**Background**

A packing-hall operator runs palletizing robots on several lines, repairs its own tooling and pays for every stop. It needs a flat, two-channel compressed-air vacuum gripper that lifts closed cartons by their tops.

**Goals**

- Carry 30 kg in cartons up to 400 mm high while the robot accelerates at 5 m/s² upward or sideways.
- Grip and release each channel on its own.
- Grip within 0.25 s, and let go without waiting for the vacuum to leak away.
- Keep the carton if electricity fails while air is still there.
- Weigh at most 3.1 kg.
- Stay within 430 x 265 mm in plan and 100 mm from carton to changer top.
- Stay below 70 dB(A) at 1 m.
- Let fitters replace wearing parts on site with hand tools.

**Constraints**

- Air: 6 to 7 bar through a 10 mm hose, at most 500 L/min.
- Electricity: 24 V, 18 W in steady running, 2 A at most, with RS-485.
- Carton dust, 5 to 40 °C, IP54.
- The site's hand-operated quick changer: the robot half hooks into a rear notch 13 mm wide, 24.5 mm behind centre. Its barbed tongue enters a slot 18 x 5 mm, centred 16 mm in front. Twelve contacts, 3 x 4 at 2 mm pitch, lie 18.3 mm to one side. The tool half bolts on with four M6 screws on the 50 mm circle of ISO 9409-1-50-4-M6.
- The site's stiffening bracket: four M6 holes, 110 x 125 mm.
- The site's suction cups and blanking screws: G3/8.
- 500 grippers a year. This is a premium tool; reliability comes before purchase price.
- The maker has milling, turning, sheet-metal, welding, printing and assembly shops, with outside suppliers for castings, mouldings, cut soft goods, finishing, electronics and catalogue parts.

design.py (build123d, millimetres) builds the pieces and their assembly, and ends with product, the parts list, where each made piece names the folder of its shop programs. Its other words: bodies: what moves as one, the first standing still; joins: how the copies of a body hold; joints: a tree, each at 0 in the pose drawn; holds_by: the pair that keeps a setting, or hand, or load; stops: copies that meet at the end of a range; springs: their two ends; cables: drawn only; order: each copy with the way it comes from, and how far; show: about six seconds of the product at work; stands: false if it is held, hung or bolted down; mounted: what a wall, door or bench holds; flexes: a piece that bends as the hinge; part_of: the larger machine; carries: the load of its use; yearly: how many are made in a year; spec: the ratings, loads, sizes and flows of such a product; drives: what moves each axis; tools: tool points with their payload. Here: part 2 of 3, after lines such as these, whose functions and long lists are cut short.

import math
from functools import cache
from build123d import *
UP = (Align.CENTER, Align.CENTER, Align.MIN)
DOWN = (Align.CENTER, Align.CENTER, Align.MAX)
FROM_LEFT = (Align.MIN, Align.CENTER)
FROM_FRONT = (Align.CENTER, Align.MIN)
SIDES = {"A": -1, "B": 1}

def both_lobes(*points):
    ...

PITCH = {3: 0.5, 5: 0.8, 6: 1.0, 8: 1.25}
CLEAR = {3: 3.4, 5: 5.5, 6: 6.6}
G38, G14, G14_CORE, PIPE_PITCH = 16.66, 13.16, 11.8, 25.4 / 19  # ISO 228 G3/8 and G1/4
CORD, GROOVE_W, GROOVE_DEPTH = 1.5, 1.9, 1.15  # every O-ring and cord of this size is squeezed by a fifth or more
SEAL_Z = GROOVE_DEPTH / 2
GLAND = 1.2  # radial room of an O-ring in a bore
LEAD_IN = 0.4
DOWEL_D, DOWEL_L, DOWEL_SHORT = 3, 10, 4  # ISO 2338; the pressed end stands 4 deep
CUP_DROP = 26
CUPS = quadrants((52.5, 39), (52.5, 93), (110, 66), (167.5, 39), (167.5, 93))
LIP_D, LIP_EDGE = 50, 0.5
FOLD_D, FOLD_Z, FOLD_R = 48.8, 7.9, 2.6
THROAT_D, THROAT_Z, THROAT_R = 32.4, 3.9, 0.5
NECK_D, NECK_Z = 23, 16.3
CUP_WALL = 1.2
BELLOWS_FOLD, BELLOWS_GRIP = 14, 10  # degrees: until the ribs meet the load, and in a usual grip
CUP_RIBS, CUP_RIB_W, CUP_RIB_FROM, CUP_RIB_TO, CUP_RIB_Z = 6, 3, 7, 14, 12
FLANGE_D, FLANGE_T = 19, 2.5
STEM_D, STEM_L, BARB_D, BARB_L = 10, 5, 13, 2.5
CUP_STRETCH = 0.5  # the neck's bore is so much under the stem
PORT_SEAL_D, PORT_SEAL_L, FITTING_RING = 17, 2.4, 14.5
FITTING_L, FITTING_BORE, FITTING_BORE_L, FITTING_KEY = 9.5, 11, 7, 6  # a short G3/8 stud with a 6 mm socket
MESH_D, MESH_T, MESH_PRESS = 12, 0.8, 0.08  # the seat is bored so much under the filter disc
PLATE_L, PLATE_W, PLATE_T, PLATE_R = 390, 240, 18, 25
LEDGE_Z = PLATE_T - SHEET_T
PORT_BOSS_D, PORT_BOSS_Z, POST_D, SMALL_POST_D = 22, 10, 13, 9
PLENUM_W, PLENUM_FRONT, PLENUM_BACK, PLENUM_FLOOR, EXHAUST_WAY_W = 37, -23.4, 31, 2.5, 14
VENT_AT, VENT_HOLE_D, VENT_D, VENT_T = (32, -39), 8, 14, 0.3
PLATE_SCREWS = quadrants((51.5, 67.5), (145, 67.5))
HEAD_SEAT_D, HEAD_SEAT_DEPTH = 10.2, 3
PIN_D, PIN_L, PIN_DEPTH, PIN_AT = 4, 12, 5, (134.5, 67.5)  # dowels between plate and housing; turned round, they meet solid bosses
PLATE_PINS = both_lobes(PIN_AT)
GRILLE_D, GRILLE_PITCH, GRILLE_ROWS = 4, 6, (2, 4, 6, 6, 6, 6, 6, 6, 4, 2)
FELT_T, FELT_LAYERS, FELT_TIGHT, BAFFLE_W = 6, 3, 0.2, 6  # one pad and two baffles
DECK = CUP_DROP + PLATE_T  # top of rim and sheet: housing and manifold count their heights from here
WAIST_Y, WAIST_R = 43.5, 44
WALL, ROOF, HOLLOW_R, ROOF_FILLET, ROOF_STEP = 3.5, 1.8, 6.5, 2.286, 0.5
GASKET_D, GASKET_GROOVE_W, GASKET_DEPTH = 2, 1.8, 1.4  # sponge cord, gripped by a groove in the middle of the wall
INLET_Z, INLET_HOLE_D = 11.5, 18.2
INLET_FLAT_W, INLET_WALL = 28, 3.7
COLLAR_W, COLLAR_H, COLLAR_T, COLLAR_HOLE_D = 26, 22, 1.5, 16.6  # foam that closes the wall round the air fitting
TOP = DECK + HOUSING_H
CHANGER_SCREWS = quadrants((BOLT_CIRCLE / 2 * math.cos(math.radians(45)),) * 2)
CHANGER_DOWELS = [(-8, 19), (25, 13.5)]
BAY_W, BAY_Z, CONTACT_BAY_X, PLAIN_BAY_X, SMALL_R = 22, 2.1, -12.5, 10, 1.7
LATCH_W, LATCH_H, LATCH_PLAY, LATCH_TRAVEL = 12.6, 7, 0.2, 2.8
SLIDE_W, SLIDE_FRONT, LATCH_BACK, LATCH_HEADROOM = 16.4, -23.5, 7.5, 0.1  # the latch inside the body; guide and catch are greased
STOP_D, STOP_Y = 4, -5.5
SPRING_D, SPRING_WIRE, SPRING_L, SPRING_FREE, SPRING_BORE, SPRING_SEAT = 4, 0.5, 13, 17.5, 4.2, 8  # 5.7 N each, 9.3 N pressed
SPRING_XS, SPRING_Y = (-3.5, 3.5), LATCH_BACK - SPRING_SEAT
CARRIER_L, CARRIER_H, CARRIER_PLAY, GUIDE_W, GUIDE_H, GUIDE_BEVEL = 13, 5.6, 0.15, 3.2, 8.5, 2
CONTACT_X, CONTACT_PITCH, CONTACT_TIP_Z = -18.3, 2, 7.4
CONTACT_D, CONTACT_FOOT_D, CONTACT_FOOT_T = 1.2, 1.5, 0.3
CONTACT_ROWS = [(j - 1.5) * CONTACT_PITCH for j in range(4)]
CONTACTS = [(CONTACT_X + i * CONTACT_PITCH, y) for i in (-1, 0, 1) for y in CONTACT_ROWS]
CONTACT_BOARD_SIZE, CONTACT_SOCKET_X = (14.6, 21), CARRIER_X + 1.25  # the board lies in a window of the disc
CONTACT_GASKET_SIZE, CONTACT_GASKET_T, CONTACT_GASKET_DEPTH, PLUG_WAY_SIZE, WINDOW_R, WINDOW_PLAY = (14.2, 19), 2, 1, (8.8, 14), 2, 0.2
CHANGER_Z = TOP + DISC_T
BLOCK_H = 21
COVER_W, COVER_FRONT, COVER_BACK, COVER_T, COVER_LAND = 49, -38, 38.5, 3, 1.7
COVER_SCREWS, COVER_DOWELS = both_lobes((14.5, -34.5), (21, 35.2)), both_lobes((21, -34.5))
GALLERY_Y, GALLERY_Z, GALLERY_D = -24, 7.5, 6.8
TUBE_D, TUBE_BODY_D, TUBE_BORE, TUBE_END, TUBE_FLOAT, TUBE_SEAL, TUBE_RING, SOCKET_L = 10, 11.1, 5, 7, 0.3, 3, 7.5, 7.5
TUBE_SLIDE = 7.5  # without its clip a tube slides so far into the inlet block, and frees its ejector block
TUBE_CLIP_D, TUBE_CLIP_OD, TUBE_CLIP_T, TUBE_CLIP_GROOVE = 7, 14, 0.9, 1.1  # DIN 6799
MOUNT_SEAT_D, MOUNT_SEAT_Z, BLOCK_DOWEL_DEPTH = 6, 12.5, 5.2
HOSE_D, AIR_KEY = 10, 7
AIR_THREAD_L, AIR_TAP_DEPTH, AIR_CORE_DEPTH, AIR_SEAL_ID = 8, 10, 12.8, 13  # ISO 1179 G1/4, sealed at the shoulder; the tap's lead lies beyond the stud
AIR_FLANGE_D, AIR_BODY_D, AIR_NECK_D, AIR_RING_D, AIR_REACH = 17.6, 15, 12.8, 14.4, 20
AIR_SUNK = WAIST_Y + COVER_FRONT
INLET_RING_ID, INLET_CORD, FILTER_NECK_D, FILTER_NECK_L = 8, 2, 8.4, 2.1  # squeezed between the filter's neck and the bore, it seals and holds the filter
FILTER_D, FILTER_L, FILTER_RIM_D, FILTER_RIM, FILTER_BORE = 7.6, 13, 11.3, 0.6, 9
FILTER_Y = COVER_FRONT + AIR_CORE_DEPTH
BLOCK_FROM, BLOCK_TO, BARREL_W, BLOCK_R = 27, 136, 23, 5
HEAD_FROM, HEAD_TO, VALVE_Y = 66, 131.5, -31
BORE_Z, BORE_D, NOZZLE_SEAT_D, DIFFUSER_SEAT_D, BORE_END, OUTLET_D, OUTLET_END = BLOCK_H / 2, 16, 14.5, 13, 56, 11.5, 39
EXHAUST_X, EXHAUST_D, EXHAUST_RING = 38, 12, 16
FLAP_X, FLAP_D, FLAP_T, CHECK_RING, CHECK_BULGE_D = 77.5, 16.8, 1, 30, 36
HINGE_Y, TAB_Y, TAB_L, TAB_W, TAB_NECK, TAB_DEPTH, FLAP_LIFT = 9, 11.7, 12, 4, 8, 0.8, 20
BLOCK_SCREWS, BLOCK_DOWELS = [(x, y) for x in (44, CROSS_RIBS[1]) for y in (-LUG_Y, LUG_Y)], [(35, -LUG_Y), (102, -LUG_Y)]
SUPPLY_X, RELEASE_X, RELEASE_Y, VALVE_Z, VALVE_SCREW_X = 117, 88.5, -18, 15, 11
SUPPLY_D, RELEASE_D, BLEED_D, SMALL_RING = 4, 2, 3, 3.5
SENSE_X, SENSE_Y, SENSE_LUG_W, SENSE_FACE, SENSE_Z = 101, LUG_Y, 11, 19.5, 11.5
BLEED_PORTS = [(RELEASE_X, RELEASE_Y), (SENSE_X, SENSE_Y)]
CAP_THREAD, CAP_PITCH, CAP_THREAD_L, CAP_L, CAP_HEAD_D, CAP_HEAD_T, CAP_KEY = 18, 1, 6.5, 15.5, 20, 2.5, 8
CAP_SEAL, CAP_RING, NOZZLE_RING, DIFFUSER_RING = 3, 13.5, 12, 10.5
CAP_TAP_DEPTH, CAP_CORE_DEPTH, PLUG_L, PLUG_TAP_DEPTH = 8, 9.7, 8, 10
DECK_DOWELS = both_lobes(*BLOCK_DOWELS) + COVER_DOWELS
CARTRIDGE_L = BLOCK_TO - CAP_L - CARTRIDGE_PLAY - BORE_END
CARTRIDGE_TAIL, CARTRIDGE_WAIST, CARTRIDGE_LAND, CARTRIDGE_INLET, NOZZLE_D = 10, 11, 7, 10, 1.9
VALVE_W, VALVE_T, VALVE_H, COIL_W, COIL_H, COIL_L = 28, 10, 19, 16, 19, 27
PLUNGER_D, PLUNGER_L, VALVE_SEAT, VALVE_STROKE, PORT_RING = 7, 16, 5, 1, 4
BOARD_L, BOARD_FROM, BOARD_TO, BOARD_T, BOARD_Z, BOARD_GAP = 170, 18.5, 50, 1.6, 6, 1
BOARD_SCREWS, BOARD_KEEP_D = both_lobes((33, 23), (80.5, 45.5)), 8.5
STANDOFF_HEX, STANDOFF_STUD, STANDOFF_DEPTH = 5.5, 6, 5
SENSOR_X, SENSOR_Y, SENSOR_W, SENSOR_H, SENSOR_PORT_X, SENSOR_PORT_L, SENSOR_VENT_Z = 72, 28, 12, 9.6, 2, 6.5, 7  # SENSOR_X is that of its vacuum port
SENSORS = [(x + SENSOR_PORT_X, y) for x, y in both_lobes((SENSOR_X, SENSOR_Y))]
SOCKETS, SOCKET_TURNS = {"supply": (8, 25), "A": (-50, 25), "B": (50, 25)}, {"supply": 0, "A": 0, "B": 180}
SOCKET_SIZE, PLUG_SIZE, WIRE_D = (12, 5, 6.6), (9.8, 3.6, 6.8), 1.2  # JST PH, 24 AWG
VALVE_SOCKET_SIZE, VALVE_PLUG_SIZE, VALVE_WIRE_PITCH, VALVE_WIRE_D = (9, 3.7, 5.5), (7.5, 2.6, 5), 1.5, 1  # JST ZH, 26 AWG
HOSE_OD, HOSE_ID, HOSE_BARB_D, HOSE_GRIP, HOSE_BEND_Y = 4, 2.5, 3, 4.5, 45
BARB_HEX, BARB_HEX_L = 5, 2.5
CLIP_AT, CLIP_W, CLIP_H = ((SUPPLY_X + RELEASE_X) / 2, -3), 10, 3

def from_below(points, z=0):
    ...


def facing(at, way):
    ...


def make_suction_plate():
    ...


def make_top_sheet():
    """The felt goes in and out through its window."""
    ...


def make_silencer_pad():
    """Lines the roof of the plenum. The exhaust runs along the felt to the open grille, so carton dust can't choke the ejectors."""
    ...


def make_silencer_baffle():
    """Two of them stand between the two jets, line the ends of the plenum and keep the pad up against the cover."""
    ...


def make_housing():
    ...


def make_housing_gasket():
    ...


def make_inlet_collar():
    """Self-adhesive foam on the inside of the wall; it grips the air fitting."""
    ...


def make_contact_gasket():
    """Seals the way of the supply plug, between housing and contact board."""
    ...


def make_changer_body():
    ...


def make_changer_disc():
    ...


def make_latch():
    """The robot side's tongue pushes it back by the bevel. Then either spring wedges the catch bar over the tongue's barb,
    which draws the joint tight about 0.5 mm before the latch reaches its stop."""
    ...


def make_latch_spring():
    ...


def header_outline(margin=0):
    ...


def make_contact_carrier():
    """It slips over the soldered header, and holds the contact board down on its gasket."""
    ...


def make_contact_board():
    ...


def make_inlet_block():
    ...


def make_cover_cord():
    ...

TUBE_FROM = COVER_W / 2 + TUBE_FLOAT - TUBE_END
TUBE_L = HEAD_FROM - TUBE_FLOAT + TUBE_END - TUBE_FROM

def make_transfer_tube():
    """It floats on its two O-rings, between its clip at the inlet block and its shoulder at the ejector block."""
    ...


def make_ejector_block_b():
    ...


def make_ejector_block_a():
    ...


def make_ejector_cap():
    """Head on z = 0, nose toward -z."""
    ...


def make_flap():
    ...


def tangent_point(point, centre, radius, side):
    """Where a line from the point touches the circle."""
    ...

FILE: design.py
def cross_tangent(a, ra, b, rb):
    """The ends of the line that runs from under circle a to over circle b."""
    reach = tangent_point(b, a, ra + rb, 1)
    way = [(p - q) / (ra + rb) for p, q in zip(reach, a)]
    return tuple(p + ra * w for p, w in zip(a, way)), tuple(p - rb * w for p, w in zip(b, way))


NECK_TOP = CUP_DROP - FLANGE_T
BARB_Z = NECK_TOP - STEM_L


@cache
def cup_profile():
    """Half the section of a bellows of one and a half folds, as (radius, height)."""
    fold = (FOLD_D / 2 - FOLD_R, FOLD_Z)
    throat = (THROAT_D / 2 + CUP_WALL + THROAT_R, THROAT_Z)
    neck, lip = (NECK_D / 2, NECK_Z), (LIP_D / 2, LIP_EDGE)
    crown, sole = (NECK_D / 2 - 1, NECK_Z - CUP_WALL + 0.3), (LIP_D / 2 - 0.6, 0)
    bore = (STEM_D - CUP_STRETCH) / 2

    def skin(start, end, bulge, waist):
        out, back = cross_tangent(fold, bulge, throat, waist)
        Line(start, first := tangent_point(start, fold, bulge, -1))
        ThreePointArc(first, (fold[0] + bulge, FOLD_Z), out)
        Line(out, back)
        ThreePointArc(back, (throat[0] - waist, THROAT_Z), last := tangent_point(end, throat, waist, -1))
        Line(last, end)

    with BuildSketch() as profile:
        with BuildLine():
            skin(neck, lip, FOLD_R, THROAT_R)
            skin(crown, sole, FOLD_R - CUP_WALL, THROAT_R + CUP_WALL)
            Polyline(lip, (LIP_D / 2, 0), sole)
            Polyline(neck, (NECK_D / 2, NECK_TOP), (bore, NECK_TOP), (bore, BARB_Z), (BARB_D / 2, BARB_Z), (BARB_D / 2, crown[1]), crown)
        make_face()
    return profile.sketch


@cache
def make_cup():
    with BuildPart() as cup:
        with BuildSketch(Plane.XZ):
            add(cup_profile())
        revolve(axis=Axis.Z)
        with BuildPart():  # ribs keep a collapsed cup from sealing on itself
            with BuildSketch(Plane.XY.offset(CUP_RIB_Z)):
                with PolarLocations((CUP_RIB_FROM + CUP_RIB_TO) / 2, CUP_RIBS, 90):
                    SlotOverall(CUP_RIB_TO - CUP_RIB_FROM, CUP_RIB_W)
            extrude(amount=NECK_Z - CUP_RIB_Z)
            with Locations((0, 0, FOLD_Z)):
                Cone(FOLD_D / 2, (NECK_D - CUP_WALL) / 2, NECK_Z - FOLD_Z, align=UP, mode=Mode.INTERSECT)
    return cup.part


@cache
def make_cup_fitting():
    """The flange bears on z = 0; the G3/8 thread points up and the barb down."""
    relief, tip = PORT_SEAL_D / 2 - GLAND, -FLANGE_T - STEM_L - BARB_L
    with BuildPart() as fitting:
        with BuildSketch(Plane.XZ):
            Polygon(
                (0, tip), (STEM_D / 2, tip), (BARB_D / 2, tip + BARB_L - 0.5), (BARB_D / 2, tip + BARB_L), (STEM_D / 2, tip + BARB_L),
                (STEM_D / 2, -FLANGE_T), (FLANGE_D / 2, -FLANGE_T), (FLANGE_D / 2, 0), (relief, 0), (relief, PORT_SEAL_L),
                (G38 / 2, PORT_SEAL_L), (G38 / 2, FITTING_L - 1), (G38 / 2 - 1, FITTING_L), (0, FITTING_L), align=None,
            )
        revolve(axis=Axis.Z)
        with Locations((0, 0, FITTING_L)):
            CounterBoreHole(FITTING_BORE / 2, (MESH_D - MESH_PRESS) / 2, MESH_T, FITTING_BORE_L)
        Hole(FITTING_KEY / 2 + 0.05)
        with BuildSketch():
            RegularPolygon(FITTING_KEY / 2, 6, major_radius=False)
        extrude(amount=FITTING_L + 1, both=True, mode=Mode.SUBTRACT)
    return fitting.part


# ---------------------------------------------------------------- control board


@cache
def board_outline():
    with BuildSketch() as outline:
        with Locations((0, BOARD_FROM)):
            Rectangle(BOARD_L, BOARD_TO - BOARD_FROM, align=FROM_FRONT)
        with Locations((0, WAIST_Y + WAIST_R)):
            Circle(WAIST_R + WALL + BOARD_GAP, mode=Mode.SUBTRACT)
        fillet([v for v in outline.vertices() if abs(v.X) > 1], 2)
    return outline.sketch


@cache
def make_control_board():
    with BuildPart() as board:
        extrude(board_outline(), BOARD_T, dir=(0, 0, 1))
        with Locations(*BOARD_SCREWS):
            Hole(1.6)
    return board.part


# ---------------------------------------------------------------- bought parts


@cache
def make_cap_screw(d, length):
    """ISO 4762."""
    head, key = {3: (5.5, 2.5), 6: (10, 5)}[d]
    with BuildPart() as screw:
        Cylinder(head / 2, d, align=UP)
        Cylinder(d / 2, length, align=DOWN)
        chamfer([screw.edges().sort_by(Axis.Z)[k] for k in (0, -1)], d / 10)
        with BuildSketch(Plane.XY.offset(d)):
            RegularPolygon(key / 2, 6, major_radius=False)
        extrude(amount=-0.55 * d, mode=Mode.SUBTRACT)
    return screw.part


@cache
def make_button_screw(d, length):
    """ISO 7380."""
    r, high = 0.95 * d, 0.55 * d
    with BuildPart() as screw:
        with BuildSketch(Plane.XZ):
            with BuildLine():
                Polyline((0.4 * d, high), (0, high), (0, -length), (0.38 * d, -length), (d / 2, 0.12 * d - length), (d / 2, 0), (r, 0), (r, 0.15 * high))
                RadiusArc((r, 0.15 * high), (0.4 * d, high), -1.1 * d)
            make_face()
        revolve(axis=Axis.Z)
        with BuildSketch(Plane.XY.offset(high)):
            RegularPolygon(0.3 * d, 6, major_radius=False)
        extrude(amount=-0.3 * d, mode=Mode.SUBTRACT)
    return screw.part


@cache
def make_gallery_plug():
    """ISO 4026 M8, set with thread sealant."""
    with BuildPart() as plug:
        Cylinder(4, PLUG_L, align=DOWN)
        chamfer(plug.edges().sort_by(Axis.Z)[0], 0.8)
        with BuildSketch():
            RegularPolygon(2, 6, major_radius=False)
        extrude(amount=-3, mode=Mode.SUBTRACT)
    return plug.part


@cache
def make_dowel(d, length):
    with BuildPart() as dowel:
        Cylinder(d / 2, length, align=UP)
        chamfer(dowel.edges().filter_by(GeomType.CIRCLE), d / 10)
    return dowel.part


@cache
def make_o_ring(bore, cord=CORD):
    with BuildPart() as ring:
        Torus((bore + cord) / 2, cord / 2)
    return ring.part


@cache
def make_tube_clip():
    """DIN 6799, open toward +x."""
    with BuildPart() as clip:
        Cylinder(TUBE_CLIP_OD / 2, TUBE_CLIP_T, align=UP)
        Hole(TUBE_CLIP_D / 2)
        with BuildSketch():
            Rectangle(TUBE_CLIP_OD, 0.84 * TUBE_CLIP_D, align=FROM_LEFT)
        extrude(amount=TUBE_CLIP_T, mode=Mode.SUBTRACT)
    return clip.part


@cache
def make_standoff():
    """Hexagon, with an M3 stud below and an M3 hole above."""
    with BuildPart() as standoff:
        with BuildSketch():
            RegularPolygon(STANDOFF_HEX / 2, 6, major_radius=False)
        extrude(amount=BOARD_Z)
        Cylinder(1.5, STANDOFF_STUD, align=DOWN)
        with Locations((0, 0, BOARD_Z)):
            Hole(1.5, STANDOFF_DEPTH)
    return standoff.part


@cache
def make_vent():
    """Water-repellent mesh on an adhesive ring; the mesh is drawn as a plain disc"""
    with BuildPart() as vent:
        Cylinder(VENT_D / 2, VENT_T, align=UP)
    return vent.part


@cache
def make_dust_filter():
    """A rimmed disc of 50 micron mesh; the mesh is drawn as a few holes"""
    with BuildPart() as disc:
        Cylinder(MESH_D / 2, MESH_T, align=DOWN)
        with Locations((0, 0)):
            Hole(1.4)
        with PolarLocations(3.3, 6):
            Hole(1.4)
    return disc.part


@cache
def make_inlet_filter():
    """A mesh thimble whose rim bears on z = 0; the mesh is drawn as a plain wall"""
    with BuildPart() as thimble:
        Cylinder(FILTER_RIM_D / 2, FILTER_RIM, align=DOWN)
        Cylinder(FILTER_NECK_D / 2, FILTER_RIM + FILTER_NECK_L, align=DOWN)
        chamfer(thimble.edges().sort_by(Axis.Z)[0], LEAD_IN)
        Cylinder(FILTER_D / 2, FILTER_L, align=UP)
        with from_below([(0, 0)], -FILTER_RIM - FILTER_NECK_L):
            Hole(FILTER_D / 2 - 0.4, FILTER_NECK_L + FILTER_L)
    return thimble.part


AIR_MOUTH = AIR_REACH - 2.4


@cache
def make_air_fitting():
    """Push-in fitting for 10 mm hose. z = 0 is the outside of the housing; the shoulder, with its captive O-ring, lies inside."""
    shoulder, tip = -AIR_SUNK, -AIR_SUNK - AIR_THREAD_L
    flange, body, neck, stud = AIR_FLANGE_D / 2, AIR_BODY_D / 2, AIR_NECK_D / 2, G14 / 2
    with BuildPart() as fitting:
        with BuildSketch(Plane.XZ):
            Polygon(
                (0, tip), (stud - 0.8, tip), (stud, tip + 0.8), (stud, shoulder + GROOVE_DEPTH), (flange - 0.4, shoulder + GROOVE_DEPTH), (flange - 0.4, shoulder), (flange, shoulder),
                (flange, 3), (body, 4.6), (body, 11.6), (neck, 12.4), (neck, 13.6), (neck + 0.5, 14.4), (neck + 0.5, AIR_MOUTH), (0, AIR_MOUTH), align=None,
            )
        revolve(axis=Axis.Z)
        with Locations((0, 0, AIR_MOUTH)):
            CounterBoreHole(HOSE_D / 2, HOSE_D / 2 + 0.7, 3, AIR_MOUTH)
        with Locations((0, 0, AIR_MOUTH - 3)):
            Cylinder(HOSE_D / 2 + 1.1, 1, align=UP, mode=Mode.SUBTRACT)
        with BuildSketch():
            RegularPolygon(AIR_KEY / 2, 6, major_radius=False)
        extrude(amount=tip, mode=Mode.SUBTRACT)
    return fitting.part


@cache
def make_release_ring():
    with BuildPart() as ring:
        with Locations((0, 0, AIR_REACH)):
            Cylinder(AIR_RING_D / 2, 1.8, align=DOWN)
        chamfer(ring.edges().sort_by(Axis.Z)[-1], 1)
        with Locations((0, 0, AIR_MOUTH - 3)):
            Cylinder(HOSE_D / 2 + 0.7, AIR_REACH - AIR_MOUTH + 2, align=UP)
            Cylinder(HOSE_D / 2 + 1.1, 1, align=UP)
        Hole(HOSE_D / 2)
    return ring.part


@cache
def make_cartridge():
    """Three-stage ejector: it bears on z = 0, takes air at its top and exhausts toward -z. Its stage flaps are left out"""
    waist, shoulder = CARTRIDGE_WAIST / 2, DIFFUSER_SEAT_D / 2 - 0.4
    seal, nozzle = CARTRIDGE_LAND / 2, CARTRIDGE_L - CARTRIDGE_INLET
    gaps = (nozzle - 13, nozzle - 27, nozzle - 41)

    def sealed(bore, z):
        land, root = bore / 2 - 0.1, bore / 2 - GLAND
        return [(land, z), (land, z + seal - 1), (root, z + seal - 1), (root, z + seal + 1), (land, z + seal + 1), (land, z + CARTRIDGE_LAND)]

    outside = [(waist, -CARTRIDGE_TAIL), (waist, 0), (shoulder, 0), (shoulder, 1), *sealed(DIFFUSER_SEAT_D, 0)[1:], (waist, CARTRIDGE_LAND)]
    outside += [(waist, nozzle - CARTRIDGE_LAND), *sealed(NOZZLE_SEAT_D, nozzle - CARTRIDGE_LAND), (waist - 1, nozzle), (waist - 1, CARTRIDGE_L)]
    inside = [(3, CARTRIDGE_L), (3, nozzle - 3), (NOZZLE_D / 2, nozzle - 7), (NOZZLE_D / 2, nozzle - 8)]
    for gap, before, after in zip(gaps, (1.3, 2.3, 3.4), (1.9, 2.9, 4)):
        inside += [(before, gap + 2), (waist - 1.2, gap + 2), (waist - 1.2, gap - 2), (after, gap - 2)]
    with BuildPart() as cartridge:
        with BuildSketch(Plane.XZ):
            Polygon(*outside, *inside, (waist - 1, -CARTRIDGE_TAIL), align=None)
        revolve(axis=Axis.Z)
        with Locations(*[(0, 0, z) for z in gaps]):
            Box(6, BORE_D, 3.6, mode=Mode.SUBTRACT)
        with Locations((0, 0, CARTRIDGE_L - CARTRIDGE_INLET / 2)):
            Cylinder(2, BORE_D, rotation=(90, 0, 0), mode=Mode.SUBTRACT)
    return cartridge.part


PORT_DROP = VALVE_Z - GALLERY_Z


@cache
def make_valve(orifice):
    """2/2 solenoid valve; its return spring is left out. Its flange bears on z = 0, with the outlet on its axis and the inlet below."""
    with BuildPart() as valve:
        with Locations((0, BLOCK_H - VALVE_Z - VALVE_H / 2)):
            Box(VALVE_W, VALVE_H, VALVE_T, align=UP)
        with BuildSketch(Plane.XY.offset(VALVE_T)):
            RectangleRounded(COIL_W, COIL_H, 4)
        extrude(amount=COIL_L)
        with Locations((0, 0, VALVE_SEAT - 1)):
            Cylinder(PLUNGER_D / 2 + 1.5, 4, align=UP, mode=Mode.SUBTRACT)
            Cylinder(orifice / 2 + 0.8, 1, align=UP)
        with Locations((0, 0, VALVE_SEAT)):
            Cylinder(PLUNGER_D / 2 + 0.05, PLUNGER_L + VALVE_STROKE, align=UP, mode=Mode.SUBTRACT)
        with Locations((0, 2.5 - PORT_DROP, VALVE_SEAT)):
            Box(SUPPLY_D, 5, 3, align=UP, mode=Mode.SUBTRACT)
        for y, d in ((0, orifice), (-PORT_DROP, SUPPLY_D)):
            with from_below([(0, y)]):
                CounterBoreHole(d / 2, PORT_RING / 2 + 1.1 * CORD, GROOVE_DEPTH, VALVE_SEAT + 2)
        with Locations((-VALVE_SCREW_X, 0), (VALVE_SCREW_X, 0)):
            Hole(CLEAR[3] / 2)
    return valve.part


@cache
def make_plunger():
    with BuildPart() as plunger:
        with Locations((0, 0, VALVE_SEAT)):
            Cylinder(PLUNGER_D / 2, PLUNGER_L, align=UP)
    return plunger.part


@cache
def make_hose_barb():
    """M3 barb for 4 x 2.5 tube."""
    with BuildPart() as barb:
        with BuildSketch():
            RegularPolygon(BARB_HEX / 2, 6, major_radius=False)
        extrude(amount=BARB_HEX_L)
        Cylinder(1.5, 3.5, align=DOWN)
        Cylinder(HOSE_BARB_D / 2, BARB_HEX_L + HOSE_GRIP + 0.5, align=UP)
        chamfer(barb.edges().sort_by(Axis.Z)[-1], LEAD_IN)
        Hole(0.7)
    return barb.part


SENSOR_PORT = SENSE_Z - BOARD_Z - BOARD_T


@cache
def make_sensor():
    """Small-outline case with two side ports: one takes the vacuum, the other the air in the vented housing. Its leads are left out"""
    with BuildPart() as sensor:
        Box(SENSOR_W, SENSOR_W, SENSOR_H, align=UP)
        for x, z in ((-SENSOR_PORT_X, SENSOR_PORT), (SENSOR_PORT_X, SENSOR_VENT_Z)):
            with facing((x, SENSOR_W / 2 + SENSOR_PORT_L, z), (0, 1, 0)):
                Cylinder(HOSE_BARB_D / 2, SENSOR_PORT_L, align=DOWN)
                Hole(0.5, SENSOR_PORT_L + 1)
    return sensor.part


@cache
def make_sensor_tube():
    start, end = (SENSOR_X, SENSOR_Y + SENSOR_W / 2 + SENSOR_PORT_L - HOSE_GRIP), (SENSE_X, SENSE_FACE + BARB_HEX_L + 0.5)
    with BuildPart() as tube:
        with BuildLine() as path:
            Line(start, (SENSOR_X, HOSE_BEND_Y))
            TangentArc((SENSOR_X, HOSE_BEND_Y), (SENSE_X, HOSE_BEND_Y), tangent=(0, 1))
            Line((SENSE_X, HOSE_BEND_Y), end)
        with BuildSketch(Plane(start, z_dir=(0, 1, 0))):
            Circle(HOSE_OD / 2)
            Circle(HOSE_ID / 2, mode=Mode.SUBTRACT)
        sweep(path=path.line)
    return tube.part


PLUG_Z, PLUG_GRIP = 2, 0.06


@cache
def make_socket(size, plug_size):
    with BuildPart() as socket:
        Box(*size, align=UP)
        with Locations((0, 0, PLUG_Z)):
            Box(*plug_size, align=UP, mode=Mode.SUBTRACT)
            Box(4, size[1], plug_size[2], align=(Align.CENTER, Align.MIN, Align.MIN), mode=Mode.SUBTRACT)
    return socket.part


@cache
def make_plug(size, socket_size):
    with BuildPart() as plug:
        with Locations((0, 0, PLUG_Z)):
            Box(size[0] + PLUG_GRIP, *size[1:], align=UP)
            Box(3.8, socket_size[1] / 2, size[2], align=(Align.CENTER, Align.MIN, Align.MIN))
    return plug.part


@cache
def make_cable_clip():
    """Self-adhesive, for a bundle of four wires."""
    with BuildPart() as clip:
        Box(CLIP_W, CLIP_W, 1, align=UP)
        with Locations((0, 0, 1)):
            Box(CLIP_W - 2, 4, CLIP_H, align=UP)
            Box(CLIP_W - 4, 4, CLIP_H - 1, align=UP, mode=Mode.SUBTRACT)
        with Locations((0, 0, CLIP_H)):
            Box(1, 4, 1, align=UP, mode=Mode.SUBTRACT)
    return clip.part


@cache
def make_contact_header():
    """The insulator of the spring contacts; it bears reflow soldering."""
    with BuildPart() as header:
        with BuildSketch(Plane.XY.offset(CONTACT_FOOT_T)):
            add(header_outline())
            with Locations(*CONTACTS):
                Circle(CONTACT_D / 2, mode=Mode.SUBTRACT)
        extrude(amount=CARRIER_H - CONTACT_FOOT_T)
    return header.part


@cache
def make_contact_pin():
    """Spring-loaded; its foot is soldered to the contact board."""
    with BuildPart() as pin:
        Cylinder(0.45, CONTACT_TIP_Z, align=UP)
        fillet(pin.edges().sort_by(Axis.Z)[-1], 0.4)
        Cylinder(CONTACT_D / 2, CARRIER_H, align=UP)
        Cylinder(CONTACT_FOOT_D / 2, CONTACT_FOOT_T, align=UP)
        with Locations((0, 0, CARRIER_H)):
            Cylinder(CONTACT_FOOT_D / 2, 0.6, align=UP)
    return pin.part


# ---------------------------------------------------------------- assembly

FLIP = Rot(0, 180, 0)


def along_x(side, x, y, z):
    """A piece's +z points out along the lobe; z counts from the deck."""
    return Pos(side * x, y, DECK + z) * Rot(0, side * 90, 0)


def toward_front(x, y, z):
    return Pos(x, y, DECK + z) * Rot(90, 0, 0)


def on_board(x, y):
    return Pos(x, y, DECK + BOARD_Z + BOARD_T)


LOBES = list(SIDES.values())
SUPPLY_VALVES = [toward_front(side * SUPPLY_X, VALVE_Y, VALVE_Z) for side in LOBES]
RELEASE_VALVES = [toward_front(side * RELEASE_X, VALVE_Y, VALVE_Z) for side in LOBES]
VALVES = SUPPLY_VALVES + RELEASE_VALVES
FELT_SQUEEZE = (FELT_LAYERS * FELT_T - PLATE_T + PLENUM_FLOOR) / (FELT_LAYERS + 1)
FELTS = [Pos(Z=CUP_DROP + PLENUM_FLOOR - FELT_SQUEEZE + k * (FELT_T - FELT_SQUEEZE)) for k in range(FELT_LAYERS)]
INLET = toward_front(0, -WAIST_Y, INLET_Z)
SPRING_Z = CHANGER_Z + (LATCH_H + LATCH_HEADROOM) / 2
CONTACT_BOARD_Z = CHANGER_Z - BOARD_T
SOCKET_PLACES = [on_board(*SOCKETS["supply"]), Pos(CONTACT_SOCKET_X, 0, CONTACT_BOARD_Z) * Rot(Z=-90) * FLIP]

VALVE_SOCKET_PLACES = [on_board(*SOCKETS[name]) * Rot(Z=SOCKET_TURNS[name]) for name in SIDES]

if __name__ == "__main__":
    assembly = Compound(children=[
        Pos(Z=CUP_DROP) * make_suction_plate(),  # Suction plate-1
        Pos(Z=CUP_DROP + LEDGE_Z) * make_top_sheet(),  # Top sheet-1
        Pos(*VENT_AT, DECK) * make_vent(),  # Vent-1
        FELTS[-1] * make_silencer_pad(),  # Silencer pad-1
        *[place * make_silencer_baffle() for place in FELTS[:-1]],  # Silencer baffle
        *[Pos(x, y, CUP_DROP + LEDGE_Z - PIN_DEPTH) * make_dowel(PIN_D, PIN_L) for x, y in PLATE_PINS],  # Plate dowel
        *[Pos(x, y, CUP_DROP + HEAD_SEAT_DEPTH) * FLIP * make_button_screw(5, 25) for x, y in PLATE_SCREWS],  # Plate screw
        *[Pos(x, y) * make_cup() for x, y in CUPS],  # Cup
        *[Pos(x, y, CUP_DROP) * make_cup_fitting() for x, y in CUPS],  # Cup fitting
        *[Pos(x, y, CUP_DROP + PORT_SEAL_L / 2) * make_o_ring(FITTING_RING) for x, y in CUPS],  # Cup fitting ring
        *[Pos(x, y, CUP_DROP + FITTING_L) * make_dust_filter() for x, y in CUPS],  # Dust filter
        Pos(Z=DECK) * make_housing(),  # Housing-1
        Pos(Z=DECK + GASKET_DEPTH / 2) * make_housing_gasket(),  # Housing gasket-1
        INLET * Pos(Z=-INLET_WALL - COLLAR_T) * make_inlet_collar(),  # Inlet collar-1
        Pos(Z=TOP) * make_changer_disc(),  # Changer disc-1
        Pos(Z=CHANGER_Z) * make_changer_body(),  # Changer body-1
        Pos(Z=CHANGER_Z + LATCH_HEADROOM / 2) * make_latch(),  # Latch-1
        *[Pos(x, SPRING_Y, SPRING_Z) * Rot(-90, 0, 0) * make_latch_spring() for x in SPRING_XS],  # Latch spring
        Pos(Z=CHANGER_Z) * make_contact_carrier(),  # Contact carrier-1
        Pos(Z=CONTACT_BOARD_Z) * make_contact_board(),  # Contact board-1
        Pos(Z=(TOP - CONTACT_GASKET_DEPTH + CONTACT_BOARD_Z - CONTACT_GASKET_T) / 2) * make_contact_gasket(),  # Contact gasket-1
        Pos(Z=CHANGER_Z) * make_contact_header(),  # Contact header-1
        *[Pos(x, y, CHANGER_Z) * make_contact_pin() for x, y in CONTACTS],  # Contact pin
        *[Pos(x, y, CHANGER_Z + BAY_Z) * make_cap_screw(6, 12) for x, y in CHANGER_SCREWS],  # Changer screw
        *[Pos(x, y, CHANGER_Z + DOWEL_SHORT - DOWEL_L) * make_dowel(DOWEL_D, DOWEL_L) for x, y in CHANGER_DOWELS],  # Dowel
        *[Pos(x, y, CUP_DROP + LEDGE_Z - DOWEL_SHORT) * make_dowel(DOWEL_D, DOWEL_L) for x, y in DECK_DOWELS],  # Dowel
        INLET * make_air_fitting(),  # Air fitting-1
        INLET * make_release_ring(),  # Release ring-1
        INLET * Pos(Z=SEAL_Z - AIR_SUNK) * make_o_ring(AIR_SEAL_ID),  # Air fitting ring-1
        toward_front(0, FILTER_Y - FILTER_RIM - INLET_CORD / 2, INLET_Z) * make_o_ring(INLET_RING_ID, INLET_CORD),  # Inlet ring-1
        toward_front(0, FILTER_Y, INLET_Z) * FLIP * make_inlet_filter(),  # Inlet filter-1
        Pos(Z=DECK) * make_inlet_block(),  # Inlet block-1
        Pos(Z=DECK + SEAL_Z) * make_cover_cord(),  # Cover cord-1
        *[Pos(x, y, DECK + COVER_T) * make_button_screw(3, 10) for x, y in COVER_SCREWS],  # Cover screw
        *[along_x(side, TUBE_FROM, GALLERY_Y, GALLERY_Z) * make_transfer_tube() for side in LOBES],  # Transfer tube
        *[along_x(side, TUBE_FROM + at, GALLERY_Y, GALLERY_Z) * make_o_ring(TUBE_RING) for side in LOBES for at in (TUBE_SEAL, TUBE_L - TUBE_SEAL)],  # Tube ring
        *[along_x(side, TUBE_FROM + TUBE_END, GALLERY_Y, GALLERY_Z) * Rot(Z=90 - side * 90) * make_tube_clip() for side in LOBES],  # Tube clip
        Pos(Z=DECK) * make_ejector_block_a(),  # Ejector block A-1
        Pos(Z=DECK) * make_ejector_block_b(),  # Ejector block B-1
        *[along_x(side, BORE_END, 0, BORE_Z) * make_cartridge() for side in LOBES],  # Ejector cartridge
        *[along_x(side, BLOCK_TO, 0, BORE_Z) * make_ejector_cap() for side in LOBES],  # Ejector cap
        *[along_x(side, BORE_END + CARTRIDGE_LAND / 2, 0, BORE_Z) * make_o_ring(DIFFUSER_RING) for side in LOBES],  # Diffuser ring
        *[along_x(side, BORE_END + CARTRIDGE_L - CARTRIDGE_INLET - CARTRIDGE_LAND / 2, 0, BORE_Z) * make_o_ring(NOZZLE_RING) for side in LOBES],  # Nozzle ring
        *[along_x(side, BLOCK_TO - CAP_L + CAP_SEAL, 0, BORE_Z) * make_o_ring(CAP_RING) for side in LOBES],  # Cap ring
        *[along_x(side, HEAD_TO, GALLERY_Y, GALLERY_Z) * make_gallery_plug() for side in LOBES],  # Gallery plug
        *[place * make_valve(3.2) for place in SUPPLY_VALVES],  # Supply valve
        *[place * Pos(Z=VALVE_STROKE) * make_plunger() for place in SUPPLY_VALVES],  # Supply plunger
        *[place * make_valve(RELEASE_D) for place in RELEASE_VALVES],  # Release valve
        *[place * make_plunger() for place in RELEASE_VALVES],  # Release plunger
        *[place * Pos(0, y, SEAL_Z) * make_o_ring(PORT_RING) for place in VALVES for y in (0, -PORT_DROP)],  # Valve ring
        *[place * Pos(side * VALVE_SCREW_X, 0, VALVE_T) * make_cap_screw(3, 16) for place in VALVES for side in LOBES],  # Valve screw
        *[Pos(x, y, DECK + MOUNT_SEAT_Z) * make_cap_screw(3, 20) for x, y in both_lobes(*BLOCK_SCREWS)],  # Manifold screw
        *[Pos(side * FLAP_X, 0, DECK) * make_flap() for side in LOBES],  # Flap
        *[Pos(side * FLAP_X, 0, DECK + SEAL_Z) * make_o_ring(CHECK_RING) for side in LOBES],  # Suction ring
        *[Pos(side * EXHAUST_X, 0, DECK + SEAL_Z) * make_o_ring(EXHAUST_RING) for side in LOBES],  # Exhaust ring
        *[Pos(x, y, DECK + SEAL_Z) * make_o_ring(SMALL_RING) for x, y in both_lobes(*BLEED_PORTS)],  # Port ring
        *[Pos(side * SENSE_X, SENSE_FACE, DECK + SENSE_Z) * Rot(-90, 0, 0) * make_hose_barb() for side in LOBES],  # Hose barb
        *[Pos(Z=DECK + SENSE_Z) * turn * make_sensor_tube() for turn in (FLIP, Rot(Z=0))],  # Sensor tube
        *[Pos(x, y, DECK) * make_standoff() for x, y in BOARD_SCREWS],  # Standoff
        Pos(Z=DECK + BOARD_Z) * make_control_board(),  # Control board-1
        *[on_board(x, y) * make_cap_screw(3, 6) for x, y in BOARD_SCREWS],  # Board screw
        *[on_board(x, y) * make_sensor() for x, y in SENSORS],  # Vacuum sensor
        *[place * make_socket(SOCKET_SIZE, PLUG_SIZE) for place in SOCKET_PLACES],  # Socket
        *[place * make_plug(PLUG_SIZE, SOCKET_SIZE) for place in SOCKET_PLACES],  # Plug
        *[place * make_socket(VALVE_SOCKET_SIZE, VALVE_PLUG_SIZE) for place in VALVE_SOCKET_PLACES],  # Valve socket
        *[place * make_plug(VALVE_PLUG_SIZE, VALVE_SOCKET_SIZE) for place in VALVE_SOCKET_PLACES],  # Valve plug
        *[Pos(x, y, DECK + BLOCK_H) * make_cable_clip() for x, y in both_lobes(CLIP_AT)],  # Cable clip
    ])


def copies(piece, first, last=None):
    return [f"{piece}-{n}" for n in range(first, (last or first) + 1)]


def put(names, way=None, travel=30, **more):
    return {"put": names, **({"from": way, "travel": travel} if way else {}), **more}


def made(folder, material, finish, **more):
    return {"folder": folder, "material": material, "finish": finish, **more}


def bought(name, finish, material, grams, **more):
    return {"bought": name, "finish": finish, "material": material, "grams": grams, **more}


def thread(male, d, pitch, start, end):
    return {"male": male, "d": d, "pitch": round(pitch, 3), "from": list(start), "to": list(end)}


def o_ring(bore, cord=CORD):
    return {"bought": f"ORING {bore}x{cord}", "material": "rubber NBR", "finish": "black rubber"}


def wire(d, colour, *points):
    return {"d": d, "finish": f"{colour} plastic", "through": [["frame", [x, y, DECK + z], list(way)] for x, y, z, way in points]}


ABOVE, BELOW, FRONT, BACK, LEFT, RIGHT = (0, 0, 1), (0, 0, -1), (0, -1, 0), (0, 1, 0), (-1, 0, 0), (1, 0, 0)
PLUG_H, BEND = PLUG_Z + PLUG_SIZE[2], 4.5
PLUG_END = BOARD_Z + BOARD_T + PLUG_H
VALVE_PLUG_END = BOARD_Z + BOARD_T + PLUG_Z + VALVE_PLUG_SIZE[2]


def supply_wire(y, colour):
    """From the plug under the contacts to the board. It lies in a loop, long enough to plug in while the housing is held aside."""
    px, py = SOCKETS["supply"]
    low, high, turn, reach = COVER_T + BEND, PLUG_END + BEND, 14, BEND + CONTACT_ROWS[-1] - y
    return wire(
        WIRE_D,
        colour,
        (CONTACT_SOCKET_X, y, CONTACT_BOARD_Z - PLUG_H - DECK, BELOW),
        (CONTACT_SOCKET_X, y, low + BEND, BELOW),
        (CONTACT_SOCKET_X + BEND, y, low, RIGHT),
        (turn, BEND - reach, low, RIGHT),
        (turn + reach, BEND, low, BACK),
        (turn, BEND + reach, low, LEFT),
        (-turn, BEND + reach, high - 2 * BEND, LEFT),
        (-turn - BEND, BEND + reach, high - BEND, ABOVE),
        (-turn, BEND + reach, high, RIGHT),
        (px + y - (py - 2 * BEND - reach), BEND + reach, high, RIGHT),
        (px + y, py - BEND, high, BACK),
        (px + y, py, PLUG_END, BELOW),
    )


def valve_wire(side, k, colour):
    """From the gap between the two coils, through the clip on top of the ejector block, to the board. The first two are the release valve's."""
    way, lane = 1 if k < 2 else -1, CLIP_AT[0] + (k - 1.5) * (VALVE_WIRE_D + 0.1)
    x, y = (RELEASE_X, SUPPLY_X)[k // 2] + way * COIL_W / 2, VALVE_Y - VALVE_T - COIL_L + BEND + 2 * VALVE_WIRE_D * (k in (0, 3))
    px, py = SOCKETS["B"][0] + (k - 1.5) * VALVE_WIRE_PITCH, SOCKETS["B"][1]
    over, run = BLOCK_H + CLIP_H / 2 + 0.5, CLIP_W + (k - 1.5) * (VALVE_WIRE_D + 0.1)
    home = (-side, 0, 0)
    return wire(
        VALVE_WIRE_D,
        colour,
        (side * x, y, VALVE_Z + BEND, (side * way, 0, 0)),
        (side * lane, y + abs(lane - x), VALVE_Z + BEND, BACK),
        (side * lane, VALVE_Y - VALVE_T, over, BACK),
        (side * lane, run - 1.5 * BEND, over, BACK),
        (side * (lane - 1.5 * BEND), run, over, home),
        (side * (px + 1.5 * BEND), run, over, home),
        (side * px, run + 1.5 * BEND, over, BACK),
        (side * px, py, VALVE_PLUG_END, BELOW),
    )


def tube_with_rings(n):
    return copies("Transfer tube", n) + copies("Tube ring", 2 * n - 1, 2 * n)


def ejector_steps(name, side):
    n, out = LOBES.index(side) + 1, (side, 0, 0)
    valves = (n, n + 2)
    return [
        {"group": f"cartridge {name}", "steps": [put(copies("Ejector cartridge", n)), put(copies("Diffuser ring", n), (-side, 0, 0)), put(copies("Nozzle ring", n), out)]},
        {"group": f"cap {name}", "steps": [put(copies("Ejector cap", n)), put(copies("Cap ring", n), (-side, 0, 0))]},
        {"group": f"tube {name}", "steps": [put(copies("Transfer tube", n)), put(copies("Tube ring", 2 * n - 1), (-side, 0, 0)), put(copies("Tube ring", 2 * n), out)]},
        *[
            {"group": f"{kind} {name}", "steps": [put([f"{kind} valve-{n}", f"{kind} plunger-{n}"]), put(copies("Valve ring", 2 * v - 1, 2 * v), BACK, 10)]}
            for kind, v in zip(("Supply", "Release"), valves)
        ],
        {"group": f"ejector {name}", "steps": [
            put([f"Ejector block {name}-1"]),
            put(copies("Gallery plug", n), out),
            put([f"@Supply {name}"], FRONT),
            put([f"@Release {name}"], FRONT),
            put([screw for v in valves for screw in copies("Valve screw", 2 * v - 1, 2 * v)], FRONT, 50),
            put(copies("Hose barb", n), BACK),
            put(copies("Cable clip", n), ABOVE),
            put([f"Flap-{n}", f"Suction ring-{n}", f"Exhaust ring-{n}", *copies("Port ring", 2 * n - 1, 2 * n)], BELOW, 10),
        ]},
    ]


def ejector_on_deck(name, side):
    """The block comes down on its dowels past the tube, which is then slid out into it and clipped. The cartridge goes in, and comes out, in place."""
    n, out = LOBES.index(side) + 1, (side, 0, 0)
    return [
        put([f"@ejector {name}"], ABOVE, aside={copy: [-side * (TUBE_SLIDE - TUBE_FLOAT), 0, 0] for copy in tube_with_rings(n)}),
        put(copies("Manifold screw", 4 * n - 3, 4 * n), ABOVE, 35),
        put(copies("Tube clip", n), ABOVE, 25),
        put([f"@cartridge {name}"], out, 100),
        put([f"@cap {name}"], out),
    ]


def suction(name, on):
    """One channel gripping or idle: its supply valve, its flap and its ten cups."""
    cups = {f"bellows {n}": on * BELLOWS_GRIP for n, (x, y) in enumerate(CUPS, 1) if x * SIDES[name] > 0}
    return {f"supply {name}": (1 - on) * VALVE_STROKE, f"flap {name}": on * FLAP_LIFT, **cups}


def flow(medium, bar, start, end, bore, **valves):
    return {"of": medium, "bar": bar, "in": start, "out": end, "bore": bore, **valves}


ALUMINIUM, HARD_ALUMINIUM = "aluminium 6061-T6", "aluminium 7075-T6"
SATIN, BLUE = "#cfd3d4 anodised aluminium", "#3fa3dc anodised aluminium"
SUPPLY_VALVE = "2/2 fast-switching solenoid valve, 3.2 mm, 8 bar, 24 V 7 W to pull in, with built-in hold-current reduction to 1.6 W, continuous duty, normally open"
RELEASE_VALVE = "2/2 solenoid valve, 2 mm, 8 bar, 24 V 3 W, normally shut"
AIR_FITTING = "push-in fitting G1/4 for 10 mm hose, 10 bar, with hexagon socket"
CONTACT_HEADER = "surface-mount header of 3 x 4 gilded spring contacts, 2 mm pitch, 2 A each"
PULL = {"Supply": 12, "Release": 6}  # N of each solenoid: it shuts a supply valve against an 8 N spring, and opens a release valve against 2.5 N of air
STROKE_WAY = {"Supply": BACK, "Release": FRONT}
IDLE = {f"supply {name}": VALVE_STROKE for name in SIDES}
CHANGER_PINS, DECK_PINS = copies("Dowel", 1, 2), copies("Dowel", 3, 2 + len(DECK_DOWELS))
CONTACT_PINS = copies("Contact pin", 1, len(CONTACTS))
BOARD_PARTS = copies("Vacuum sensor", 1, 2) + copies("Socket", 1) + copies("Valve socket", 1, 2)
CUP_COUNT = len(CUPS)
PLUNGERS = [(f"{kind.lower()} {name}", kind, n, side * x) for kind, x in (("Supply", SUPPLY_X), ("Release", RELEASE_X)) for n, (name, side) in enumerate(SIDES.items(), 1)]
INLET_MOUTH = [0, -WAIST_Y - AIR_REACH + 2, DECK + INLET_Z]
GRILLE_MOUTH = [GRILLE_PITCH / 2, GRILLE_PITCH / 2, CUP_DROP + 1]
CUP_MOUTHS = {name: [side * CUPS[-1][0], CUPS[-1][1], THROAT_Z] for name, side in SIDES.items()}

product = {
    "name": "Two-channel compressed-air vacuum gripper, 30 kg",
    "yearly": 500,
    "part_of": "palletizing robot",
    "stands": False,
    "mounted": ["Changer body-1"],
    "pieces": {
        "Suction plate": made("suction_plate", ALUMINIUM, SATIN, threads=[thread(False, G38, PIPE_PITCH, (x, y, PORT_SEAL_L), (x, y, PORT_BOSS_Z)) for x, y in CUPS]),
        "Top sheet": made("top_sheet", "aluminium 5052-H32", "#303335 matt anodised aluminium"),
        "Housing": made("housing", ALUMINIUM, SATIN),
        "Inlet collar": made("inlet_collar", "foam", "black foam"),
        "Contact gasket": made("contact_gasket", "foam", "black foam"),
        "Silencer pad": made("silencer_pad", "felt", "dark grey felt"),
        "Silencer baffle": made("silencer_baffle", "felt", "dark grey felt"),
        "Cup": made("cup", "silicone", "#dde3e2 silicone"),
        "Cup fitting": made("cup_fitting", ALUMINIUM, SATIN, threads=[thread(True, G38, PIPE_PITCH, (0, 0, PORT_SEAL_L), (0, 0, FITTING_L))]),
        "Changer body": made("changer_body", HARD_ALUMINIUM, BLUE),
        "Changer disc": made("changer_disc", ALUMINIUM, BLUE),
        "Latch": made("latch", HARD_ALUMINIUM, BLUE),
        "Latch spring": made("latch_spring", "stainless steel 304", "stainless steel"),
        "Contact carrier": made("contact_carrier", "acetal (POM)", "#3fa3dc plastic"),
        "Contact board": made("contact_board", "FR4", "green"),
        "Inlet block": made("inlet_block", ALUMINIUM, SATIN, threads=[thread(False, G14, PIPE_PITCH, (0, COVER_FRONT, INLET_Z), (0, COVER_FRONT + AIR_TAP_DEPTH, INLET_Z))]),
        "Transfer tube": made("transfer_tube", ALUMINIUM, SATIN),
        **{
            f"Ejector block {name}": made(f"ejector_block_{name.lower()}", ALUMINIUM, SATIN, threads=[thread(False, CAP_THREAD, CAP_PITCH, (side * BLOCK_TO, 0, BORE_Z), (side * (BLOCK_TO - CAP_TAP_DEPTH), 0, BORE_Z))])
            for name, side in SIDES.items()
        },
        "Ejector cap": made("ejector_cap", ALUMINIUM, SATIN, threads=[thread(True, CAP_THREAD, CAP_PITCH, (0, 0, -2), (0, 0, -CAP_THREAD_L))]),
        "Flap": made("flap", "rubber NBR", "black rubber"),
        "Control board": made("control_board", "FR4", "green"),
        "Ejector cartridge": bought("three-stage vacuum ejector cartridge, 1.9 mm nozzle, 220 L/min, 7 bar", "#e0b422 plastic", "acetal (POM)", 12),
        "Supply valve": bought(SUPPLY_VALVE, "black plastic", "PPS-GF40", 36),
        "Supply plunger": bought(SUPPLY_VALVE, "stainless steel", "stainless steel 430", 5),
        "Release valve": bought(RELEASE_VALVE, "black plastic", "PPS-GF40", 30),
        "Release plunger": bought(RELEASE_VALVE, "stainless steel", "stainless steel 430", 5),
        "Air fitting": bought(AIR_FITTING, "nickel", "brass C360", 26, threads=[thread(True, G14, PIPE_PITCH, (0, 0, -AIR_SUNK), (0, 0, -AIR_SUNK - AIR_THREAD_L))]),
        "Release ring": bought(AIR_FITTING, "#1f86cf plastic", "acetal (POM)", 0.6),
        "Inlet filter": bought("mesh thimble filter 8 x 13, 40 micron", "stainless steel", "stainless steel 304", 1),
        "Dust filter": bought("rimmed mesh filter disc 12 mm, 50 micron", "stainless steel", "stainless steel 304", 0.2),
        "Hose barb": bought("hose barb M3 for 4 x 2.5 tube, with sealing washer", "nickel", "brass C360", 0.8, threads=[thread(True, 3, PITCH[3], (0, 0, 0), (0, 0, -3.5))]),
        "Sensor tube": bought("polyurethane tube 4 x 2.5", "#5fb4e6 plastic", "TPU", 0.8, tube=HOSE_OD),
        "Vacuum sensor": bought("differential pressure sensor MPXV5100DP, 0 to 100 kPa, 5 V 7 mA", "black plastic", "PPS-GF40", 1.8),
        "Socket": bought("JST PH header B4B-PH-SM4-TB, 4 pins, 2 A", "white plastic", "PA6", 0.4),
        "Plug": bought("JST PH plug PHR-4, keyed, 2 A", "white plastic", "PA6", 0.3),
        "Valve socket": bought("JST ZH header B4B-ZR-SM4-TF, 4 pins, 1 A", "white plastic", "PA6", 0.2),
        "Valve plug": bought("JST ZH plug ZHR-4, keyed, 1 A", "white plastic", "PA6", 0.1),
        "Contact header": bought(CONTACT_HEADER, "#c9ccd0 plastic", "PPS-GF40", 0.4),
        "Contact pin": bought(CONTACT_HEADER, "gold", "brass C360", 0.05),
        "Cable clip": bought("self-adhesive cable clip 10 x 10", "white plastic", "PA6", 0.2),
        "Standoff": bought("hexagon standoff M3 x 6, male and female", "nickel", "brass C360", 1.3, threads=[
            thread(True, 3, PITCH[3], (0, 0, 0), (0, 0, -STANDOFF_STUD)), thread(False, 3, PITCH[3], (0, 0, BOARD_Z), (0, 0, BOARD_Z - STANDOFF_DEPTH)),
        ]),
        "Vent": bought("self-adhesive mesh vent 14 mm, water-repellent, IP54, 25 L/min at 1 kPa", "white plastic", "PET", 0.05),
        "Housing gasket": bought("closed-cell EPDM sponge cord 2 mm, spliced to a ring", "black foam", "foam", 1.5),
        "Cover cord": bought("O-ring cord 1.5 mm, spliced to a ring", "black rubber", "rubber NBR", 0.4),
        "Air fitting ring": o_ring(AIR_SEAL_ID),
        "Cup fitting ring": o_ring(FITTING_RING),
        "Inlet ring": o_ring(INLET_RING_ID, INLET_CORD),
        "Tube ring": o_ring(TUBE_RING),
        "Cap ring": o_ring(CAP_RING),
        "Nozzle ring": o_ring(NOZZLE_RING),
        "Diffuser ring": o_ring(DIFFUSER_RING),
        "Valve ring": o_ring(PORT_RING),
        "Suction ring": o_ring(CHECK_RING),
        "Exhaust ring": o_ring(EXHAUST_RING),
        "Port ring": o_ring(SMALL_RING),
        "Plate screw": {"bought": "ISO7380 M5x25", "finish": "stainless steel"},
        "Changer screw": {"bought": "ISO4762 M6x12", "finish": "stainless steel"},
        "Manifold screw": {"bought": "ISO4762 M3x20", "finish": "stainless steel"},
        "Valve screw": {"bought": "ISO4762 M3x16", "finish": "stainless steel"},
        "Cover screw": {"bought": "ISO7380 M3x10", "finish": "stainless steel"},
        "Board screw": {"bought": "ISO4762 M3x6", "finish": "stainless steel"},
        "Tube clip": {"bought": f"DIN6799 {TUBE_CLIP_D}", "finish": "stainless steel"},
        "Gallery plug": {"bought": f"ISO4026 M8x{PLUG_L}", "finish": "stainless steel"},
        "Dowel": {"bought": f"ISO2338 {DOWEL_D}x{DOWEL_L}", "finish": "stainless steel"},
        "Plate dowel": {"bought": f"ISO2338 {PIN_D}x{PIN_L}", "finish": "stainless steel"},
    },
    "bodies": {
        "frame": ["Suction plate-1"],
        "latch": ["Latch-1"],
        **{f"bellows {n}": [f"Cup-{n}"] for n in range(1, CUP_COUNT + 1)},
        **{f"{joint} plunger": [f"{kind} plunger-{n}"] for joint, kind, n, x in PLUNGERS},
        **{f"flap {name}": [f"Flap-{n}"] for n, name in enumerate(SIDES, 1)},
    },
    "joins": [
        ["Top sheet-1", "Suction plate-1", "glue"],
        *[[f"Cup-{n}", f"Cup fitting-{n}", "snap"] for n in range(1, CUP_COUNT + 1)],
        *[[f"Dust filter-{n}", f"Cup fitting-{n}", "press"] for n in range(1, CUP_COUNT + 1)],
        *[[part, "Contact board-1", "solder"] for part in CONTACT_PINS + ["Socket-2"]],
        *[[dowel, "Suction plate-1", "press"] for dowel in copies("Plate dowel", 1, 2) + DECK_PINS],
        *[[dowel, "Changer body-1", "press"] for dowel in CHANGER_PINS],
        *[[part, "Control board-1", "solder"] for part in BOARD_PARTS],
        *[[f"{plug}-{n}", f"{socket}-{n}", "press"] for plug, socket in (("Plug", "Socket"), ("Valve plug", "Valve socket")) for n in (1, 2)],  # the header holds its plug by two friction bumps
        *[[f"Sensor tube-{n}", f"{end}-{n}", "press"] for n in (1, 2) for end in ("Hose barb", "Vacuum sensor")],
        *[[f"Tube clip-{n}", f"Transfer tube-{n}", "snap"] for n in (1, 2)],
        *[[f"Cable clip-{n}", f"Ejector block {name}-1", "glue"] for n, name in enumerate(SIDES, 1)],
        ["Inlet ring-1", "Inlet block-1", "press"],
        ["Vent-1", "Top sheet-1", "glue"],
        ["Inlet collar-1", "Housing-1", "glue"],
    ],
    "joints": [
        {"name": "latch", "type": "slide", "on": "frame", "moves": "latch", "at": [0, STOP_Y, CHANGER_Z + LATCH_H / 2], "axis": BACK, "range": [0, LATCH_TRAVEL]},
        *[
            {"name": joint, "type": "slide", "on": "frame", "moves": f"{joint} plunger", "at": [x, VALVE_Y - VALVE_SEAT, DECK + VALVE_Z], "axis": STROKE_WAY[kind], "range": [0, VALVE_STROKE]}
            for joint, kind, n, x in PLUNGERS
        ],
        *[
            # The rubber bends at its neck, while its tab stays clamped under the block
            {"name": f"flap {name}", "type": "hinge", "on": "frame", "moves": f"flap {name}", "at": [side * FLAP_X, HINGE_Y, DECK], "axis": LEFT, "range": [0, FLAP_LIFT], "flexes": f"Flap-{n}", "holds_by": "load"}
            for n, (name, side) in enumerate(SIDES.items(), 1)
        ],
        *[
            {"name": f"bellows {n}", "type": "hinge", "on": "frame", "moves": f"bellows {n}", "at": [x, y - math.copysign(FOLD_D / 2 - CUP_WALL / 2, y), FOLD_Z], "axis": [math.copysign(1, y), 0, 0], "range": [0, BELLOWS_FOLD], "flexes": f"Cup-{n}", "holds_by": "load"}
            for n, (x, y) in enumerate(CUPS, 1)
        ],
    ],
    "stops": [
        *[{"joint": "latch", "at": at, "between": ["Latch-1", "Changer body-1"]} for at in (0, LATCH_TRAVEL)],
        *[{"joint": joint, "at": at, "between": [f"{kind} plunger-{n}", f"{kind} valve-{n}"]} for joint, kind, n, x in PLUNGERS for at in (0, VALVE_STROKE)],
    ],
    "drives": [{"joint": joint, "by": [f"{kind} valve-{n}", f"{kind} plunger-{n}"], "rated": PULL[kind], "peak": 1.5 * PULL[kind], "speed": 200} for joint, kind, n, x in PLUNGERS],
    "springs": [{"copy": f"Latch spring-{n}", "from": ["frame", [x, SPRING_Y + SPRING_L, SPRING_Z]], "to": ["latch", [x, SPRING_Y, SPRING_Z]]} for n, x in enumerate(SPRING_XS, 1)],
    "tools": [{"on": "Suction plate-1", "at": [0, 0, 0], "payload_kg": 30}],
    "carries": [{"on": copies("Cup fitting", 1, CUP_COUNT), "newtons": 295}],  # the carton hangs on the cups, which pass its weight to these fittings
